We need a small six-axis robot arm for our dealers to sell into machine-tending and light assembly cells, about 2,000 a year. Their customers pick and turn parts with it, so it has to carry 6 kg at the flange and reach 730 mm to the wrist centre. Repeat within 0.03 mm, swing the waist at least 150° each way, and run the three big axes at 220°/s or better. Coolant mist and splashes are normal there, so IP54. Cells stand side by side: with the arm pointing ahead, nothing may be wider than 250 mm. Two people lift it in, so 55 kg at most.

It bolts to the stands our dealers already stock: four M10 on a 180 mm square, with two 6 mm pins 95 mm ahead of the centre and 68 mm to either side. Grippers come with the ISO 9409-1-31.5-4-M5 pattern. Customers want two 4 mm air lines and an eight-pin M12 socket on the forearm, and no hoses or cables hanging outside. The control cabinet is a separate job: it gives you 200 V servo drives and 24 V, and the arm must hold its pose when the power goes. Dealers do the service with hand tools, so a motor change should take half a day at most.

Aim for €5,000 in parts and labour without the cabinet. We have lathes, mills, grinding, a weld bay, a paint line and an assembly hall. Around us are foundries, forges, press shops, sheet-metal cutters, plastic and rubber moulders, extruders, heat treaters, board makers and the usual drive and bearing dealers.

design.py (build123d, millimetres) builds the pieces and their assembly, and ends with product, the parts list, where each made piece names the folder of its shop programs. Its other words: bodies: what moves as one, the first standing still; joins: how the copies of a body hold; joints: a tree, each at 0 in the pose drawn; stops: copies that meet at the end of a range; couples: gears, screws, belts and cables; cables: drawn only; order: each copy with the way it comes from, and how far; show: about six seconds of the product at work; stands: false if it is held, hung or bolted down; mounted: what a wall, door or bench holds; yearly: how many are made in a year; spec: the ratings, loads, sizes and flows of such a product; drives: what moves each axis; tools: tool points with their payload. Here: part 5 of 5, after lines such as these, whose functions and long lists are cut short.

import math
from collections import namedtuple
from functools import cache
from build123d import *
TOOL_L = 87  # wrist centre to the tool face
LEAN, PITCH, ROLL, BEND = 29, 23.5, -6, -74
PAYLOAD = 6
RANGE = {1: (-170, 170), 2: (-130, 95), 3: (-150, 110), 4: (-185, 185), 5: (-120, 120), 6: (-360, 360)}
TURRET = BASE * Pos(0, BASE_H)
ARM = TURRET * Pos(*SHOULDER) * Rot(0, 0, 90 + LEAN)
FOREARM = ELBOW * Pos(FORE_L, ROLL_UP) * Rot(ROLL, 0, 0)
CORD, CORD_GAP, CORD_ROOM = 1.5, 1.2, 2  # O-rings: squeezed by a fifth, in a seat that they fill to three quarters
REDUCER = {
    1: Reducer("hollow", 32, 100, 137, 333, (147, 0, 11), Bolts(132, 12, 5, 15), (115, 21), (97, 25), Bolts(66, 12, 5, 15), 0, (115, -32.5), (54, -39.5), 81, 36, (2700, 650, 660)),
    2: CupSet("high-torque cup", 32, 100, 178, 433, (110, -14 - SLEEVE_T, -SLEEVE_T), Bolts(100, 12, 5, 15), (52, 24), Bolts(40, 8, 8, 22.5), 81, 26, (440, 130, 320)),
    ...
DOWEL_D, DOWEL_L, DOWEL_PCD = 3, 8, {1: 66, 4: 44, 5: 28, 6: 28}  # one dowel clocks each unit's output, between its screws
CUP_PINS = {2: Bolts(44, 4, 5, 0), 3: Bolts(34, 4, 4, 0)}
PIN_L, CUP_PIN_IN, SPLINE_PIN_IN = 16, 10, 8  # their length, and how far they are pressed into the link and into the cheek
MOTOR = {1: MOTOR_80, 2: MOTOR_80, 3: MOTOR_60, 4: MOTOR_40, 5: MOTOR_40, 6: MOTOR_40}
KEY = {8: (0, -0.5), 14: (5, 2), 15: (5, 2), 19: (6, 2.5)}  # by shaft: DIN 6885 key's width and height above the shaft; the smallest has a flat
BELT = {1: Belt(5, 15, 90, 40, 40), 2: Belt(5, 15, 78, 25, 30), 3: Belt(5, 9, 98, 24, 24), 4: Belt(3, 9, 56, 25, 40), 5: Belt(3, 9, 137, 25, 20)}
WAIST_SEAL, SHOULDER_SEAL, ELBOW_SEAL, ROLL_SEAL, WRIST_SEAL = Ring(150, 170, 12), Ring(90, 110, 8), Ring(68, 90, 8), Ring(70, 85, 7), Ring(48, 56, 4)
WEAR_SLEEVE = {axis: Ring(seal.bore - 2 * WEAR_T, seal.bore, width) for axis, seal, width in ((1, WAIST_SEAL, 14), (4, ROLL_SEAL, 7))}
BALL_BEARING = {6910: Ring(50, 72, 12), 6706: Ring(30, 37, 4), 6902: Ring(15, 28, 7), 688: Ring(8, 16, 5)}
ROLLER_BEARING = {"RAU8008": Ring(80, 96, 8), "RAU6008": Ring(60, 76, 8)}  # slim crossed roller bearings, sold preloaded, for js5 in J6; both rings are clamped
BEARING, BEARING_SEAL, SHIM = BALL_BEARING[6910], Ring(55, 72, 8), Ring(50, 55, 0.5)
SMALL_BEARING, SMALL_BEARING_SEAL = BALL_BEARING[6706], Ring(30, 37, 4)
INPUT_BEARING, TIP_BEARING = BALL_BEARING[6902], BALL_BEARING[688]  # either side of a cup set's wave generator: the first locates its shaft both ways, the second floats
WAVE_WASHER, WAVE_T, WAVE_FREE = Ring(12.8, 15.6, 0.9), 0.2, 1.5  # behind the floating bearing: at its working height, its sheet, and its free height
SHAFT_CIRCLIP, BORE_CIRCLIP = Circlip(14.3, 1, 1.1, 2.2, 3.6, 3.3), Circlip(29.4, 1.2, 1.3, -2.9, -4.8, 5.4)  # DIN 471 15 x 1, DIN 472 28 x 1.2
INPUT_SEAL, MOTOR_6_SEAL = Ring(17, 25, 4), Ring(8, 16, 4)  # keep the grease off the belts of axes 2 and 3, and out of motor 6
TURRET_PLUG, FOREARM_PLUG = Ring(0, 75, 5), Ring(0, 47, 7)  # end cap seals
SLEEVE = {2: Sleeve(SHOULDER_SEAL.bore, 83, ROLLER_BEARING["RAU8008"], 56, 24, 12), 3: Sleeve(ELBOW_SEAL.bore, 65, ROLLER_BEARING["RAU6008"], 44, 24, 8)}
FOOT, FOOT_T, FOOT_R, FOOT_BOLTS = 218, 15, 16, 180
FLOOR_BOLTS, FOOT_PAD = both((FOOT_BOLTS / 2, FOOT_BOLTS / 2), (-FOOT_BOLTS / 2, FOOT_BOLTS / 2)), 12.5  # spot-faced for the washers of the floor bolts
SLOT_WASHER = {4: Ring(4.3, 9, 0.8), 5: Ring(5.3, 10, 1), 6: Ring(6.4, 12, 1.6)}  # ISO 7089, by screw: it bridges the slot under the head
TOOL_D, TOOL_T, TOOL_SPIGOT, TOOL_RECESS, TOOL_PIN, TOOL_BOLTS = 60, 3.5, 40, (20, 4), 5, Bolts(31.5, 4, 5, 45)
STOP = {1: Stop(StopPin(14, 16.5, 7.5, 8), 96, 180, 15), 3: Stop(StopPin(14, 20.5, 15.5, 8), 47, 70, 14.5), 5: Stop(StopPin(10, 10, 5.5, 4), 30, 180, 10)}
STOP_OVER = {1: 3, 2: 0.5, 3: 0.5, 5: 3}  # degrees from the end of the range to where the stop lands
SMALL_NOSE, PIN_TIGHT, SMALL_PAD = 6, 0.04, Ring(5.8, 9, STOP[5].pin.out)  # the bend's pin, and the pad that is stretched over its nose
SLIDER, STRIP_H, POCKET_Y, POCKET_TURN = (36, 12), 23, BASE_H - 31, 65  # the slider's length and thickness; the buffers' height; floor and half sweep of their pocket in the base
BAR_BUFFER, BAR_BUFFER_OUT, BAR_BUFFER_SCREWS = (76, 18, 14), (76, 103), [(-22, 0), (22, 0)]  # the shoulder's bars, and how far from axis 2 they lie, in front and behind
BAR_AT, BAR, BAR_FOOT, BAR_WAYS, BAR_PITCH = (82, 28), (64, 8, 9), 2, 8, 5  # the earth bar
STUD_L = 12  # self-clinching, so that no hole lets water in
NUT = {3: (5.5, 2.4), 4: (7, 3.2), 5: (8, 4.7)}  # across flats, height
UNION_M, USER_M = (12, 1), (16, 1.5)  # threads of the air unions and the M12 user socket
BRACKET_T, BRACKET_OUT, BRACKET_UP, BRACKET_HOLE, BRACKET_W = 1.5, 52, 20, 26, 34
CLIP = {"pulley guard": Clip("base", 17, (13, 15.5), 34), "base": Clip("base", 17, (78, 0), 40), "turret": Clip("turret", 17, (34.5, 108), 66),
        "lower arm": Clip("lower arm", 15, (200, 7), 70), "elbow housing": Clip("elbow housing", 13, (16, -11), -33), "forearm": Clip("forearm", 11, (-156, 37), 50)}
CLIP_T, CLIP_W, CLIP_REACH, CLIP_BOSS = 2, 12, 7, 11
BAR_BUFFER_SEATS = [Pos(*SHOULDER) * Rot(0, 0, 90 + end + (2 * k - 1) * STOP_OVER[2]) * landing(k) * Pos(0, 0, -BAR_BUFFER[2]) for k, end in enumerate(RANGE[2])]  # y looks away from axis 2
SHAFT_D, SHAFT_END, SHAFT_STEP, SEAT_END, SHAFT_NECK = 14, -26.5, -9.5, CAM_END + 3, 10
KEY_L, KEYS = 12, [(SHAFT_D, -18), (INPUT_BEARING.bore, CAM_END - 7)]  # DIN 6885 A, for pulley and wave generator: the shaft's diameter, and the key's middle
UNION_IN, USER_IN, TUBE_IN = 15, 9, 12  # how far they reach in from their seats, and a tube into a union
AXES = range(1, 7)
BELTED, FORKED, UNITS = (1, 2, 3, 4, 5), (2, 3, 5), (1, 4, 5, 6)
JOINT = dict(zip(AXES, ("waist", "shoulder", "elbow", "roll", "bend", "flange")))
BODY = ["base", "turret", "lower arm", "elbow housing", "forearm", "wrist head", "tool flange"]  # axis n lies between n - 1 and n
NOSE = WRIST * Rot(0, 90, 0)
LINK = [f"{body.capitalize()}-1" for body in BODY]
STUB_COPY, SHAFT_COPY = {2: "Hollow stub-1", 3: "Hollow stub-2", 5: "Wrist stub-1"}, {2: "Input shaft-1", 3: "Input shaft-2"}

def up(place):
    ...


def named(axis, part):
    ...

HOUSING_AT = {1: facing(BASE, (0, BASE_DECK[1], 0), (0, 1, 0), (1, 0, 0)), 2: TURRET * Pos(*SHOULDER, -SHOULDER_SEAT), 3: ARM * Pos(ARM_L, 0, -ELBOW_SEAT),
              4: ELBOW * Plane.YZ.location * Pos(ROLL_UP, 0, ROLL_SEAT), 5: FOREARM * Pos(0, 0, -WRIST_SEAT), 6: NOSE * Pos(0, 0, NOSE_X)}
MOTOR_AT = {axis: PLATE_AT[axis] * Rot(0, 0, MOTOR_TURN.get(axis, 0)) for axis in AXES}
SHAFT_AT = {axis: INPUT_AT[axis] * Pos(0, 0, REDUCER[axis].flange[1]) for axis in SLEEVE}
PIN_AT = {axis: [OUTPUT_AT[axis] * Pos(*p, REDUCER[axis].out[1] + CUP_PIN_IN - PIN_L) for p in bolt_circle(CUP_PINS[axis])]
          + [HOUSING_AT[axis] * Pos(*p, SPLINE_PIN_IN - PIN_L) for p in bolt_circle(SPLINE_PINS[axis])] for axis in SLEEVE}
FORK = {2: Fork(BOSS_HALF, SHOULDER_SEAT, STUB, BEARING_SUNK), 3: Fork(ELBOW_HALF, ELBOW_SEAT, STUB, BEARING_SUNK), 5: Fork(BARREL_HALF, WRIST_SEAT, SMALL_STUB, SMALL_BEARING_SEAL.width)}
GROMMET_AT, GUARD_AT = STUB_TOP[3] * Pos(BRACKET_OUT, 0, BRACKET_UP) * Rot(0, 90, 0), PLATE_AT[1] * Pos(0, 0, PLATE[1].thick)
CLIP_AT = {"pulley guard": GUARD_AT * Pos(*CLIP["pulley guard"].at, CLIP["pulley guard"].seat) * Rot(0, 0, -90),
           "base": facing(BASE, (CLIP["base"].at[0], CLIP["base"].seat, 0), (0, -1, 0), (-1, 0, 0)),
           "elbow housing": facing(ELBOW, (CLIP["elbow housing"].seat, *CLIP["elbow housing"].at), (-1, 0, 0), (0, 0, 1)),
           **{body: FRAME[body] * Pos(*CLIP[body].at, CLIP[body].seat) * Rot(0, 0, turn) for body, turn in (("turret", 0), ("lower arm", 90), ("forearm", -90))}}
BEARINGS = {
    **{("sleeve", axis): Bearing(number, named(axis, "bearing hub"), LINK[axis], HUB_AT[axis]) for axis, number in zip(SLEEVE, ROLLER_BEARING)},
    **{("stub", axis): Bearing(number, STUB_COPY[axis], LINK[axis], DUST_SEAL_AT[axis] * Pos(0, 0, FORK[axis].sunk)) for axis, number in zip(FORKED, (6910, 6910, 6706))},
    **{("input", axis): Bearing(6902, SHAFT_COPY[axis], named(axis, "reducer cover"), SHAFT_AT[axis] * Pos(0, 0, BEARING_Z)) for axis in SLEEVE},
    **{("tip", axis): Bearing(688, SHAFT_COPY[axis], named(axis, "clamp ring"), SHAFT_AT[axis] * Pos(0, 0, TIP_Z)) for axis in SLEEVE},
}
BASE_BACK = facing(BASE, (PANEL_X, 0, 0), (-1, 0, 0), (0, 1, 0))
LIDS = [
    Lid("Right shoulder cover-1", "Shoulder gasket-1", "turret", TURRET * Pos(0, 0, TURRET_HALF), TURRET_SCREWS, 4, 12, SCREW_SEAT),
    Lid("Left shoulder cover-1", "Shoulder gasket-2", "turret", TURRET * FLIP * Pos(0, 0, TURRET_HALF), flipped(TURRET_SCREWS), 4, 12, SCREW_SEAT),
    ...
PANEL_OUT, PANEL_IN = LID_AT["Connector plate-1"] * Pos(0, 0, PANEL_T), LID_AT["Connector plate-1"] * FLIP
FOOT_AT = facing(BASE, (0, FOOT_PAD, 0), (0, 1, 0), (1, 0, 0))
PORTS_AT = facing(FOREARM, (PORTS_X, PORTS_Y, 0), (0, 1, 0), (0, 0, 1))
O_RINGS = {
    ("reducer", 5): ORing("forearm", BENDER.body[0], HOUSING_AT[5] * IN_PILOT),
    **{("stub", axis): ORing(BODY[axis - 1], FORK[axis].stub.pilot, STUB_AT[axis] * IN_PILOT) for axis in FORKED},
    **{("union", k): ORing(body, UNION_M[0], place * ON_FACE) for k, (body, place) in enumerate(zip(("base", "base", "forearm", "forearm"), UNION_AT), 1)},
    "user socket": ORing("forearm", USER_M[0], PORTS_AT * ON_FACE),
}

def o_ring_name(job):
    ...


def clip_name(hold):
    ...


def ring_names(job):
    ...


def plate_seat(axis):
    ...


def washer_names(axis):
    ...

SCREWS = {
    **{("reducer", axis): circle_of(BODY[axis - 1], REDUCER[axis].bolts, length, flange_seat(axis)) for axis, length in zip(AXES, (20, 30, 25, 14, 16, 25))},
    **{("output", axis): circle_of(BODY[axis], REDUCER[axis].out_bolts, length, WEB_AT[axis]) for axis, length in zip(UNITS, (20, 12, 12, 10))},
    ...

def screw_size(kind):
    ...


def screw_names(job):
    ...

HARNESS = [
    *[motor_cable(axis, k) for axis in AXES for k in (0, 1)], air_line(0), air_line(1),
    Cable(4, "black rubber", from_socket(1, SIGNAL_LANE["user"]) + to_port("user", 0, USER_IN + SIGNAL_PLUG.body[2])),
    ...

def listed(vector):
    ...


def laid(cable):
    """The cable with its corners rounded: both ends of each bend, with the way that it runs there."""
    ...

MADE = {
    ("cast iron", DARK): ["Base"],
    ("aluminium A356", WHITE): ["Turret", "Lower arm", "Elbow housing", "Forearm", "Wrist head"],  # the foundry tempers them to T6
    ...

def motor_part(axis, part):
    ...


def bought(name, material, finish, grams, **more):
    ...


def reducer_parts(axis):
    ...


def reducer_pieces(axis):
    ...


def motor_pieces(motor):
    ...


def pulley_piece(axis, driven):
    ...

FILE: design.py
def belt_piece(belt):
    length = belt.pitch * belt.teeth
    return bought(f"timing belt round-tooth {belt.pitch} mm, {belt.width} wide, endless, {length} long, {belt.teeth} teeth", "rubber", "black rubber",
                  round(0.0007 * length * belt.width * belt.pitch), flexible=True)


def bearing_kind(number):
    return f"slim crossed roller bearing {number} CC0, preloaded" if number in ROLLER_BEARING else f"deep groove ball bearing {number}-2RS" + " C3" * (number in (6910, 688))


def male(size, length):
    return [{"male": True, "d": size[0], "pitch": size[1], "from": [0, 0, 0], "to": [0, 0, -length]}]


PIECES = {
    **{name: {"folder": name.lower().replace(" ", "_"), "material": material, "finish": finish} for (material, finish), names in MADE.items() for name in names},
    **{name: piece for axis in AXES for name, piece in {**reducer_pieces(axis), **motor_pieces(MOTOR[axis])}.items()},
    **{named(axis, "motor pulley")[:-2]: pulley_piece(axis, False) for axis in BELTED},
    **{named(axis, "pulley")[:-2]: pulley_piece(axis, True) for axis in FORKED},
    **{named(axis, "belt")[:-2]: belt_piece(BELT[axis]) for axis in BELTED},
    **{f"{part} ring {number}": bought(f"{bearing_kind(number)}, {ring.bore} x {ring.d} x {ring.width}", "steel", "steel", grams)
       for (number, ring), weights in zip((ROLLER_BEARING | BALL_BEARING).items(), ((45, 65), (35, 55), (50, 80), (3, 5), (6, 10), (1.5, 2.5))) for part, grams in zip(("Inner", "Outer"), weights)},
    **{f"Seal {ring.bore}x{ring.d}": bought(f"rotary shaft seal {ring.bore} x {ring.d} x {ring.width}, type AS, nbr", "rubber", "black rubber", round(0.0014 * (ring.d ** 2 - ring.bore ** 2) * ring.width))
       for ring in (WAIST_SEAL, SHOULDER_SEAL, ELBOW_SEAL, ROLL_SEAL, WRIST_SEAL, BEARING_SEAL, SMALL_BEARING_SEAL, INPUT_SEAL, MOTOR_6_SEAL)},
    **{named(axis, "wear sleeve")[:-2]: bought(f"wear sleeve for a shaft seal, hardened and ground stainless steel, {ring.bore} x {ring.d} x {ring.width}", "stainless steel", "steel", round(0.006 * ring.d * ring.width))
       for axis, ring in WEAR_SLEEVE.items()},
    "Small stop pad": bought("buffer sleeve {} x {} x {}, polyurethane rubber 90 Shore A".format(*SMALL_PAD), "rubber", "black rubber", 0.25),
    "Waist buffer": bought(f"buffer strip {STOP[1].groove + 1} x {STRIP_H} x 100, cellular polyurethane rubber, 650 kg/m3", "rubber", "#d9c48a rubber", 23),
    "Shoulder buffer": bought("buffer bar {} x {} x {}, polyurethane rubber 90 Shore A, with two counterbored steel bushes for M4".format(*BAR_BUFFER), "rubber", "#d8d9dc rubber", 24),
    **{named(axis, "stop pin")[:-2]: bought(f"hardened and ground pull dowel pin DIN 7979, {pin.d} m6 x {pin.length + pin.out:g}, tapped M{pin.puller}", "hardened steel", "steel", grams)
       for axis, pin, grams in ((1, STOP[1].pin, 25), (3, STOP[3].pin, 39))},
    **{f"P-clip {clip.d}": bought(f"harness clamp for a {clip.d} mm bundle, cushioned steel band {CLIP_W} wide, one M5 screw", "steel", "zinc steel", round(4 + 0.4 * clip.d)) for clip in CLIP.values()},
    "Shim": bought(f"shim ring {SHIM.bore} x {SHIM.d} x {SHIM.width}, spring steel", "steel", "steel", 1.6),

    "Key": bought(f"parallel key DIN6885 A {KEY[SHAFT_D][0]} x {KEY[SHAFT_D][0]} x {KEY_L}, steel C45", "steel", "steel", 2.1),
    "Shaft circlip": bought(f"shaft circlip DIN 471 {INPUT_BEARING.bore} x {SHAFT_CIRCLIP.thick}, groove {SHAFT_CIRCLIP.groove} x {SHAFT_CIRCLIP.slot}", "spring steel", "blackened steel", 0.7),
    "Bore circlip": bought(f"bore circlip DIN 472 {INPUT_BEARING.d} x {BORE_CIRCLIP.thick}, groove {BORE_CIRCLIP.groove} x {BORE_CIRCLIP.slot}", "spring steel", "blackened steel", 1.8),
    "Wave washer": bought(f"wave spring washer for a bearing, {WAVE_WASHER.d} x {WAVE_WASHER.bore} x {WAVE_T}, free height {WAVE_FREE}, 20 N", "spring steel", "steel", 0.1, flexible=True),
    **{f"Dowel {pins.m}": bought(f"hardened dowel pin {pins.m} m6 x {PIN_L}, steel, ISO 8734", "hardened steel", "steel", round(0.0062 * pins.m ** 2 * PIN_L, 1)) for pins in CUP_PINS.values()},
    **{f"End cap {ring.d}": bought(f"end cap seal {ring.d} x {ring.width}, nbr on steel", "rubber", "#d8d9dc rubber", grams) for ring, grams in ((TURRET_PLUG, 35), (FOREARM_PLUG, 14))},
    "Power plug": bought("servo motor plug, keyed and latched, 6 poles at 4.2 mm pitch for power, earth and brake, 250 V 15 A", "PA6", "black plastic", 6),
    "Small power plug": bought("servo motor plug, keyed and latched, 6 poles at 3 mm pitch for power, earth and brake, 250 V 5 A", "PA6", "black plastic", 3),
    "Encoder plug": bought("servo encoder plug, keyed and latched, 8 poles at 2 mm pitch, 30 V 2 A", "PA6", "grey plastic", 2),
    "User plug": bought("signal plug, keyed and latched, 8 poles at 2 mm pitch, 30 V 2 A", "PA6", "grey plastic", 2),
    "Power socket": bought("circular connector MIL-DTL-26482 series 2, shell 24, square flange, 31 crimp pins, 500 V 13 A", "aluminium", "#4b5340 paint", 55),
    "Signal socket": bought("circular connector MIL-DTL-26482 series 2, shell 24, square flange, 61 crimp pins, 250 V 7.5 A", "aluminium", "#4b5340 paint", 55),
    "Earth bar": bought(f"earth terminal bar, {BAR_WAYS} ways of 2.5 mm2 with a screw each", "brass", "brass", 26),
    "User socket": bought("panel socket M12 A-coded, 8 poles, 30 V 2 A, on an M16x1.5 thread, with a plug header at its back", "brass", "nickel", 19, threads=male(USER_M, USER_IN)),
    "Air union": bought("push-in bulkhead union M12x1, 4 mm tube, 10 bar", "brass", "nickel", 18, threads=male(UNION_M, UNION_IN - 3)),
    "Earth lug": bought("ring terminal M4, 1.5 mm2", "copper", "tin", 1),
    "Grommet": bought(f"rubber grommet for a {BRACKET_HOLE} mm hole, {BRACKET_HOLE} x {BRACKET_HOLE - 3}, {BRACKET_T} mm panel", "rubber", "black rubber", 2),
    **{f"Stud M{m}": {"bought": f"STUD M{m}x{STUD_L}"} for m in (3, 4)},
    "Clinch nut M5": {"bought": "CLINCH M5"},
    **{f"Lock nut M{m}": {"bought": f"ISO10511 M{m}"} for m in NUT},
    "Nut M3": {"bought": "ISO4032 M3"},
    **{f"Washer M{m}": {"bought": f"ISO7089 M{m}"} for m in SLOT_WASHER},
    "Washer M10": {"bought": "ISO7089 M10"},
    "Dowel 3": {"bought": f"ISO2338 {DOWEL_D}x{DOWEL_L}"},
    **{f"O-ring {row.bore}": {"bought": f"ORING {row.bore}x{CORD}", "material": "rubber NBR"} for row in O_RINGS.values()},
    **{job.kind: {"bought": ("ISO4026 " if job.kind.startswith("Set") else "ISO4762 ") + job.kind.split()[-1], "finish": "steel"} for job in SCREWS.values()},
}
MOTOR_PLATE = {1: "Waist motor plate-1", 2: "Shoulder motor plate-1", 3: "Elbow motor plate-1", 4: "Small motor plate-1", 5: "Small motor plate-2"}
SEAL = {1: "Seal 150x170-1", 2: "Seal 90x110-1", 3: "Seal 68x90-1", 4: "Seal 70x85-1", 5: "Seal 48x56-1"}
DUST_SEAL = {2: "Seal 55x72-1", 3: "Seal 55x72-2", 5: "Seal 30x37-1"}
END_CAP = {1: "End cap 75-1", 4: "End cap 47-1"}
DOWEL = {axis: f"Dowel 3-{k}" for k, axis in enumerate((*UNITS, "tool"), 1)}
STOP_PIN = {1: "Waist stop pin-1", 3: "Elbow stop pin-1", 5: "Small stop pin-1"}
STOP_PIN_IN = {1: 1, 3: 2, 5: 4}  # the link that holds it
BUFFERS = {axis: [f"{JOINT[axis].capitalize()} buffer-{k}" for k in (1, 2)] for axis in (1, 2, 3)}
STOP_MEETS = {1: [[STOP_PIN[1], "Stop slider-1"]] * 2, 2: [[bar, LINK[2]] for bar in BUFFERS[2]], 3: [[STOP_PIN[3], buffer] for buffer in BUFFERS[3][::-1]], 5: [["Small stop pad-1", LINK[5]]] * 2}
KEY_COPIES = {2: ["Key-1", "Key-2"], 3: ["Key-3", "Key-4"]}
PINS = {axis: [f"Dowel {CUP_PINS[axis].m}-{k}" for k in range(1, len(PIN_AT[axis]) + 1)] for axis in SLEEVE}
CUP_DOWELS, SPLINE_DOWELS = {axis: PINS[axis][:CUP_PINS[axis].count] for axis in SLEEVE}, {axis: PINS[axis][CUP_PINS[axis].count:] for axis in SLEEVE}
FLOOR_WASHERS = [f"Washer M10-{k}" for k in range(1, len(FLOOR_BOLTS) + 1)]


def plugs(axis):
    return [f"Power plug-{axis}" if axis <= 3 else f"Small power plug-{axis - 3}", f"Encoder plug-{axis}"]


def bodies():
    out = {body: [link] for body, link in zip(BODY, LINK)}
    for axis in AXES:
        fixed, moving, rotor, (spline, cup, generator) = out[BODY[axis - 1]], out[BODY[axis]], [motor_part(axis, "Rotor")], reducer_parts(axis)
        fixed += [spline, motor_part(axis, "Motor"), *plugs(axis)]
        moving += [cup]
        out[f"{JOINT[axis]} rotor"] = rotor
        if axis in UNITS:
            moving += [DOWEL[axis]]
        if axis in BELTED:
            fixed += [MOTOR_PLATE[axis], *washer_names(axis), named(axis, "belt")]
            rotor += [named(axis, "motor pulley")]
            out[f"{JOINT[axis]} input"] = [generator, named(axis, "pulley")]
        if axis in FORKED:
            fixed += [STUB_COPY[axis]]
            moving += [DUST_SEAL[axis], SEAL[axis]]
        if axis in END_CAP:
            fixed += [SEAL[axis]]
            moving += [END_CAP[axis], named(axis, "guard tube"), named(axis, "wear sleeve")]
        if axis in SLEEVE:
            fixed += [named(axis, "reducer housing"), named(axis, "bearing hub"), named(axis, "reducer cover"), *(f"{piece}-{axis - 1}" for piece in ("Shim", "Seal 17x25", "Bore circlip")), *SPLINE_DOWELS[axis]]
            moving += [named(axis, "clamp ring"), named(axis, "presser ring"), f"Wave washer-{axis - 1}", *CUP_DOWELS[axis]]
            out[f"{JOINT[axis]} input"] += [SHAFT_COPY[axis], *KEY_COPIES[axis], f"Shaft circlip-{axis - 1}"]
        if axis in STOP:
            out[BODY[STOP_PIN_IN[axis]]] += [STOP_PIN[axis]]
    out["base"] += [*BUFFERS[1], "Stop slider-1"]
    out["turret"] += BUFFERS[2]
    out["lower arm"] += ["Cable bracket-1", "Grommet-1"]
    out["flange rotor"] += [named(6, "wave generator")]
    out["elbow housing"] += BUFFERS[3]
    out["forearm"] += ["Small stop pad-1", "User socket-1", "User plug-1", "Air union-3", "Air union-4"]
    out["wrist head"] += ["Wrist ring-1", "Motor adapter-1", "Seal 8x16-1", "Bend guard tube-1", "Bend cable bush-1"]
    out["tool flange"] += ["Flange hub-1", DOWEL["tool"]]
    for hold, clip in CLIP.items():
        out[clip.body] += [clip_name(hold)]
    for job, row in BEARINGS.items():
        for ring, holder in zip(ring_names(job), (row.inner, row.outer)):
            next(copies for copies in out.values() if holder in copies).append(ring)
    for lid in LIDS:
        out[lid.body] += [lid.name, lid.gasket]
    for job, row in SCREWS.items():
        out[row.body] += screw_names(job)
    for job, row in O_RINGS.items():
        out[row.body] += [o_ring_name(job)]
    return out


JOINS = [
    *[[ring_names(job)[0], row.inner, "press"] for job, row in BEARINGS.items() if row.number in BALL_BEARING and row.inner != STUB_COPY[5]],  # the wrist stub slides in its ring
    *[[ring_names(job)[1], row.outer, "press"] for job, row in BEARINGS.items() if row.number in BALL_BEARING and row.outer in LINK],
    *[[seal, LINK[axis], "press"] for axis, seal in DUST_SEAL.items()],
    *[[seal, LINK[axis if axis in FORKED else axis - 1], "press"] for axis, seal in SEAL.items()],
    *[[copy, LINK[axis], "press"] for axis, cap in END_CAP.items() for copy in (cap, named(axis, "wear sleeve"))],
    ["Waist guard tube-1", LINK[1], "glue"],
    ["Bend guard tube-1", LINK[5], "press"],
    ["Bend cable bush-1", "Bend guard tube-1", "press"],
    *[[pin, LINK[STOP_PIN_IN[axis]], "press"] for axis, pin in STOP_PIN.items()],
    ["Small stop pad-1", STOP_PIN[5], "press"],
    *[[buffer, link, "press"] for axis, link in ((1, LINK[0]), (3, LINK[3])) for buffer in BUFFERS[axis]],
    ["Stop slider-1", LINK[0], "rests"],  # it slides on the pocket's floor, between the buffers and under the turret's disc
    *[[DOWEL[axis], LINK[axis] if axis == 5 else named(axis, "flexspline"), "press"] for axis in UNITS],
    [DOWEL["tool"], "Flange hub-1", "press"],
    *[[pin, link, "press"] for axis in SLEEVE for pins, link in ((CUP_DOWELS[axis], LINK[axis]), (SPLINE_DOWELS[axis], LINK[axis - 1])) for pin in pins],
    *[[f"Seal 17x25-{axis - 1}", named(axis, "reducer cover"), "press"] for axis in SLEEVE],
    ["Seal 8x16-1", "Motor adapter-1", "press"],
    *[[f"{clip} circlip-{axis - 1}", holder, "snap"] for axis in SLEEVE for clip, holder in (("Shaft", SHAFT_COPY[axis]), ("Bore", named(axis, "reducer cover")))],
    *[[key, SHAFT_COPY[axis], "press"] for axis, keys in KEY_COPIES.items() for key in keys],
    *[[plug, motor_part(axis, "Motor"), "press"] for axis in AXES for plug in plugs(axis)],  # pushed in and latched
    ["User plug-1", "User socket-1", "press"],  # pushed in and latched
    *[[f"Stud M{m}-{k}", plate, "press"] for m, plate in ((3, "Battery hatch-1"), (4, "Connector plate-1")) for k in (1, 2)],
    ["Clinch nut M5-1", "Pulley guard-1", "press"],
    ["Grommet-1", "Cable bracket-1", "snap"],
]
POSE = {1: 0, 2: LEAN, 3: PITCH - 90 - LEAN, 4: ROLL, 5: BEND, 6: 0}
SPEED = {1: 285, 2: 250, 3: 300, 4: 450, 5: 435, 6: 720}  # within the input speeds that the reducers bear


def hinge(name, on, moves, place, sense, **more):
    return {"name": name, "type": "hinge", "on": on, "moves": moves, "at": listed(place.position), "axis": [round(n, 6) for n in sense], **more}


def joints(axis):
    name, on, sense = JOINT[axis], BODY[axis - 1], up(HOUSING_AT[axis])
    middle = HOUSING_AT[axis] * Pos(0, 0, FORK[axis].seat if axis in FORKED else REDUCER[axis].out[1])
    return [hinge(name, on, BODY[axis], middle, sense, range=[end - POSE[axis] for end in RANGE[axis]]), hinge(f"{name} rotor", on, f"{name} rotor", MOTOR_AT[axis], sense),
            *[hinge(f"{name} input", on, f"{name} input", HOUSING_AT[axis], sense)] * (axis in BELTED)]


def couples(axis):
    name = JOINT[axis]
    gear = {"follows": f"{name} {'input' if axis in BELTED else 'rotor'}", "drive": name, "ratio": -REDUCER[axis].ratio, "between": [named(axis, "wave generator"), named(axis, "flexspline")], "unit": True}
    belt = {"follows": f"{name} rotor", "drive": f"{name} input", "between": [named(axis, "motor pulley"), named(axis, "pulley")], "belt": named(axis, "belt")}
    return [gear, belt] if axis in BELTED else [gear]


def stops(axis):
    return [{"joint": JOINT[axis], "at": end + way * STOP_OVER[axis] - POSE[axis], "between": pair} for end, way, pair in zip(RANGE[axis], (-1, 1), STOP_MEETS[axis])]


def rated_torque(axis):
    """What the reducer bears, or what the motor gives through belt and reducer at 75%, if that is less."""
    ratio = REDUCER[axis].ratio * (BELT[axis].driven / BELT[axis].driver if axis in BELTED else 1)
    return min(REDUCER[axis].rated, round(0.75 * ratio * MOTOR[axis].torque))


def put(copies, way, travel):
    return {"put": copies if isinstance(copies, list) else [copies], "from": [round(n, 6) for n in way], "travel": travel}


def screwed(job):
    row = SCREWS[job]
    return put(screw_names(job), up(row.places[0]), 40 if row.kind.startswith("Set") else screw_size(row.kind)[1] + 2)


def reducer_group(axis):
    back = -up(HOUSING_AT[axis])
    steps = [{"put": reducer_parts(axis)}]
    if axis in END_CAP:
        steps += [put(DOWEL[axis], -back, 10), put(named(axis, "pulley"), back, 30), screwed(("driven", axis))]
    if axis in FORKED:
        steps += [put(o_ring_name(("reducer", axis)), -back, 60)]
    return {"group": f"reducer {axis}", "steps": steps}


def fitted_with(group, first, copies, way, travel):
    """A group of one piece and what is pushed into it or onto it."""
    return {"group": group, "steps": [{"put": [first]}, put(copies, way, travel)]}


def stop_steps(axis):
    """What goes in before the next link comes, what that link brings with it, and what follows it."""
    way = up(HOUSING_AT[axis])
    if axis == 1:
        return [put(BUFFERS[1], way, 40), put("Stop slider-1", way, 40)], [put(STOP_PIN[1], -way, 30)], []
    if axis == 2:
        return [step for k, place in enumerate(BAR_BUFFER_SEATS, 1) for step in (put(f"Shoulder buffer-{k}", up(TURRET * place), 40), screwed(("buffer", k)))], [], []
    if axis == 3:
        return [], [put(BUFFERS[3], way, 25)], [put(STOP_PIN[3], way, 50)]
    if axis == 5:
        return [], [], [fitted_with("stop 5", STOP_PIN[5], "Small stop pad-1", -way, 10), put("@stop 5", way, 50)]
    return [], [], []


def clip_steps(hold):
    return [put(clip_name(hold), up(CLIP_AT[hold]), 60), screwed(("clip", hold))]


def plug_step(axis):
    """Motor 1's come in through the battery hatch."""
    back = -up(MOTOR_AT[axis])
    return {"put": plugs(axis), "path": [listed(11 * back), listed(60 * up(BASE_BACK))]} if axis == 1 else put(plugs(axis), back, 75)


def cup_steps(axis):
    """The cup is screwed to the link from inside. The cover, built up on the bench with the shaft and the wave generator, then closes it."""
    left, (spline, cup, generator), (pulley_key, cam_key), k = -up(HOUSING_AT[axis]), reducer_parts(axis), KEY_COPIES[axis], axis - 1
    across = SHAFT_AT[axis].x_axis.direction
    cover = [{"put": [named(axis, "reducer cover")]}, put(ring_names(("input", axis)), -left, 15), put(f"Bore circlip-{k}", -left, 10), put(SHAFT_COPY[axis], left, 55), put(f"Seal 17x25-{k}", left, 25),
             {"put": [cam_key], "path": [listed(3.5 * across), listed(-35 * left)]}, put(generator, -left, 40), put(f"Shaft circlip-{k}", -left, 25), put(ring_names(("tip", axis)), -left, 10)]
    return [put(SPLINE_DOWELS[axis], left, 40), put(named(axis, "reducer housing"), left, 70), screwed(("hub", axis)),
            put([spline, cup], left, 60), put(named(axis, "clamp ring"), left, 60), screwed(("output", axis)), put(f"Wave washer-{k}", left, 60),
            {"group": f"input {axis}", "steps": cover}, put(f"@input {axis}", left, 60), screwed(("reducer", axis)), put(pulley_key, across, 6)]


def motor_steps(axis):
    """The motor, built up on its plate, goes in; the belt goes on, and the plate is slid tight and screwed down."""
    ahead = up(MOTOR_AT[axis])
    steps = [{"put": [motor_part(axis, "Motor"), motor_part(axis, "Rotor")]}, put(MOTOR_PLATE[axis], ahead, 40), screwed(("motor", axis)), put(named(axis, "motor pulley"), ahead, 40), screwed(("driver", axis))]
    if axis == 1:  # the guard slides in under the pulley's flange
        steps += [fitted_with("pulley guard", "Pulley guard-1", "Clinch nut M5-1", -ahead, 10), put("@pulley guard", -GUARD_AT.x_axis.direction, 70), screwed(("guard", axis)),
                  put(["Lock nut M5-1", "Lock nut M5-2"], ahead, 40)]
    belt = {"put": [named(axis, "belt")], "in_place": "wound"}  # endless: laid round the motor's pulley and slipped onto the other
    return [{"group": f"motor {axis}", "steps": steps}, put(f"@motor {axis}", -ahead if axis == 4 else ahead, 220), belt,
            put(washer_names(axis), up(plate_seat(axis)), 10), screwed(("plate", axis))]


def hollow_joint_steps(axis):
    ahead, link, (before, on_link, _) = up(HOUSING_AT[axis]), BODY[axis], stop_steps(axis)
    hub = [{"put": [LINK[axis]]}, put(named(axis, "wear sleeve"), -ahead, 90), *on_link]
    tube = put(named(axis, "guard tube"), ahead, 300)
    return [reducer_group(axis), put(f"@reducer {axis}", ahead, 180), screwed(("reducer", axis)), *motor_steps(axis), put(SEAL[axis], ahead, 20), *before, *[tube] * (axis == 4),
            {"group": link, "steps": hub}, put(f"@{link}", ahead, 100), {**screwed(("output", axis)), "travel": 200}, *[tube] * (axis == 1), put(END_CAP[axis], ahead, 20)]


def fork_joint_steps(axis, way_in):
    right, link, (before, on_link, after) = up(HOUSING_AT[axis]), BODY[axis], stop_steps(axis)
    boss = [{"put": [LINK[axis]]}, put(ring_names(("stub", axis)), right, 30), put(DUST_SEAL[axis], right, 20)]
    on_stub = [o_ring_name(("stub", axis))]
    bracket = [fitted_with("bracket", "Cable bracket-1", "Grommet-1", up(GROMMET_AT), 10), put("@bracket", right, 40), screwed("bracket")] * (axis == 3)
    if axis in SLEEVE:
        boss += [put(CUP_DOWELS[axis], -right, 30), fitted_with(f"bearing {axis}", named(axis, "bearing hub"), ring_names(("sleeve", axis)), -right, 15), put(f"@bearing {axis}", -right, 40),
                 put(named(axis, "presser ring"), -right, 30), screwed(("presser", axis))]
        reducer, on_stub = cup_steps(axis), on_stub + [f"Shim-{axis - 1}"]
    else:
        boss.insert(1, put(DOWEL[axis], -right, 15))  # while the bare casting lies on the anvil
        reducer = [reducer_group(axis), put(f"@reducer {axis}", -right, 90), screwed(("reducer", axis)), screwed(("output", axis)),
                   fitted_with("bend guard", "Bend guard tube-1", "Bend cable bush-1", right, 25), put("@bend guard", right, 40)]
    return [*before, {"group": link, "steps": [*boss, put(SEAL[axis], -right, 20), *on_link]}, put(f"@{link}", way_in.x_axis.direction, 200), *reducer, *after,
            fitted_with(f"stub {axis}", STUB_COPY[axis], on_stub, -right, 40), put(f"@stub {axis}", right, 60), screwed(("stub", axis)), *bracket,
            put(named(axis, "pulley"), -right, 30), screwed(("driven", axis)), *motor_steps(axis)]


def floor_steps(k, side):
    """The two bolts of one side come in under the shoulder."""
    path = [listed(40 * up(FOOT_AT)), listed(60 * side * FOOT_AT.y_axis.direction)]
    return [{"put": copies[k::2], "path": path} for copies in (FLOOR_WASHERS, screw_names("floor"))]


def lid_steps(lid):
    return [put(lid.gasket, up(lid.face), 40), put({"Connector plate-1": "@panel", "Battery hatch-1": "@hatch"}.get(lid.name, lid.name), up(lid.face), 50), screwed(lid.name)]


AHEAD, OUTWARD = up(NOSE), up(PANEL_OUT)
ORDER = [
    {"put": ["Base-1"]}, *hollow_joint_steps(1), *fork_joint_steps(2, ARM), *fork_joint_steps(3, ARM), *hollow_joint_steps(4), *fork_joint_steps(5, FOREARM),
    {"group": "motor 6", "steps": [{"put": ["Motor adapter-1"]}, put("Seal 8x16-1", AHEAD, 10), put([motor_part(6, "Motor"), motor_part(6, "Rotor")], -AHEAD, 40), screwed(("motor", 6)),
                                   put(named(6, "wave generator"), AHEAD, 20), screwed(("driver", 6))]},
    {"group": "nose", "steps": [{"put": ["Wrist ring-1"]}, put(reducer_parts(6)[:2], -AHEAD, 30), put(DOWEL[6], AHEAD, 10), put("@motor 6", -AHEAD, 30), screwed(("reducer", 6))]},
    put("@nose", AHEAD, 120), screwed("ring"),
    fitted_with("hub", "Flange hub-1", DOWEL["tool"], AHEAD, 10), put("@hub", AHEAD, 20), screwed(("output", 6)), put("Tool flange-1", AHEAD, 20), screwed("tool flange"),
    put([o_ring_name(job) for job in ("user socket", ("union", 3), ("union", 4))], up(PORTS_AT), 15), put(["User socket-1", "Air union-3", "Air union-4"], up(PORTS_AT), 30),
    # The harness is crimped, taped and tested on the bench, with its plugs and the base's sockets on. It is fed up from the base, longest branch first, as the links go on.
    *[plug_step(axis) for axis in AXES], {"put": ["User plug-1"], "path": [listed(-13 * up(PORTS_AT)), listed(70 * up(FOREARM))]},
    *[step for hold in CLIP for step in clip_steps(hold)], put("Earth lug-1", OUTWARD, 20), screwed("earth"),
    {"group": "panel", "steps": [{"put": ["Connector plate-1"]}, put(["Stud M4-1", "Stud M4-2"], OUTWARD, 15),
                                 put(["Socket gasket-1", "Socket gasket-2", o_ring_name(("union", 1)), o_ring_name(("union", 2))], OUTWARD, 10),
                                 put(["Power socket-1", "Signal socket-1", "Air union-1", "Air union-2"], OUTWARD, 30), screwed("sockets"),
                                 put("Earth bar-1", -OUTWARD, 20), put(["Lock nut M4-1", "Lock nut M4-2"], -OUTWARD, 10)]},
    {"group": "hatch", "steps": [{"put": ["Battery hatch-1"]}, put(["Stud M3-1", "Stud M3-2"], OUTWARD, 15), put(["Nut M3-1", "Nut M3-2"], -OUTWARD, 10),
                                 put("Battery board-1", -OUTWARD, 20), put(["Lock nut M3-1", "Lock nut M3-2"], -OUTWARD, 10)]},
    *[step for lid in LIDS for step in lid_steps(lid)], *floor_steps(0, 1), *floor_steps(1, -1),
]

product = {
    "name": "Six-axis robot arm, 6 kg, 730 mm reach",
    "yearly": 2000,
    "pieces": PIECES,
    "bodies": bodies(),
    "joins": JOINS,
    "joints": [joint for axis in AXES for joint in joints(axis)],
    "stops": [stop for axis in STOP_OVER for stop in stops(axis)],
    "couples": [couple for axis in AXES for couple in couples(axis)],
    "drives": [{"joint": JOINT[axis], "by": [motor_part(axis, "Motor"), motor_part(axis, "Rotor")], "rated": rated_torque(axis), "peak": REDUCER[axis].peak, "speed": SPEED[axis], "brake": True} for axis in AXES],
    "tools": [{"on": "Tool flange-1", "at": listed((NOSE * Pos(0, 0, TOOL_L)).position), "payload_kg": PAYLOAD}],
    # Electrics. The cabinet (230 V, 2.5 kVA) holds the mains fuse, the supplies, six amplifiers that each guard their motor against
    # overload and shorts, and the two-channel stop circuit, which takes the torque off all six and drops the brakes.
    # Motor rails, 200 V three-phase, one amplifier each, by 18 pins of the power socket and an orange cable a motor (U, V, W, earth, brake pair):
    #   axes 1 and 2: 4.8 A, 14 A peak, 0.75 mm2; axis 3: 2.8 A, 8.5 A peak, 0.5 mm2; axes 4 to 6: 1.1 A, 3.3 A peak, 0.3 mm2.
    # Brake rail, 24 V, 2.5 A, from the cabinet's brake relays, by 12 pins of the power socket and the brake pair of each orange cable.
    # Encoder rail, 5 V, 0.2 A from each amplifier, with its data pair, by 24 pins of the signal socket and a green cable a motor.
    # Back-up rail, 3.6 V, 75 uA, from the battery board's 12-pole plug by the red lead: a pair for each encoder, which goes on in its green cable.
    # User wires, 24 V, 2 A: the black cable from 8 pins of the signal socket to the M12 socket on the forearm. Air, 6 bar: two blue tubes.
    # The forearm unplugs at motors 5 and 6, at the back of the M12 socket and at its two air unions, and draws off over the plugs; no contact has to be pulled.
    # Earth: the power socket's 31st pin, the six motors' earth cores and the strap to the base's own earth screw each have one way of the earth bar (yellow wires).
    #   Each motor's earth core bonds the link that carries it. No pin or terminal takes more than one wire.
    # Each link has a P-clip, and the wrist head a bush, that grips every line before it leaves for its plug there, so that no twist or pull of a joint reaches a contact.
    "cables": [laid(cable) for cable in HARNESS],
    "order": ORDER,
    "show": [
        {"move": {"waist": 55, "shoulder": -55, "elbow": 15, "roll": 6, "bend": 0.5, "flange": -190}, "seconds": 1.4},
        {"move": {"shoulder": -80, "elbow": 12, "bend": 28.5}, "seconds": 0.7},
        {"move": {"shoulder": -50, "elbow": 25, "bend": 30}, "seconds": 0.7},
        {"move": {"waist": -60, "roll": 96, "bend": 110, "flange": 190}, "seconds": 1.6},
        {"move": {"shoulder": -80, "elbow": 12, "roll": 6, "bend": 28.5}, "seconds": 1},
        {"move": {"waist": 0, "shoulder": 0, "elbow": 0, "roll": 0, "bend": 0, "flange": 0}, "seconds": 1.4},
    ],
    "stands": False,
    "mounted": ["Base-1", *screw_names("floor")],  # the stand and its two locating pins are the user's and are left out
    "spec": {"grams": 50000, "ip": 54, "mates": [["Tool flange-1", f"PCD {TOOL_BOLTS.pcd}"], ["Base-1", f"holes {FOOT_BOLTS}"]]},
}
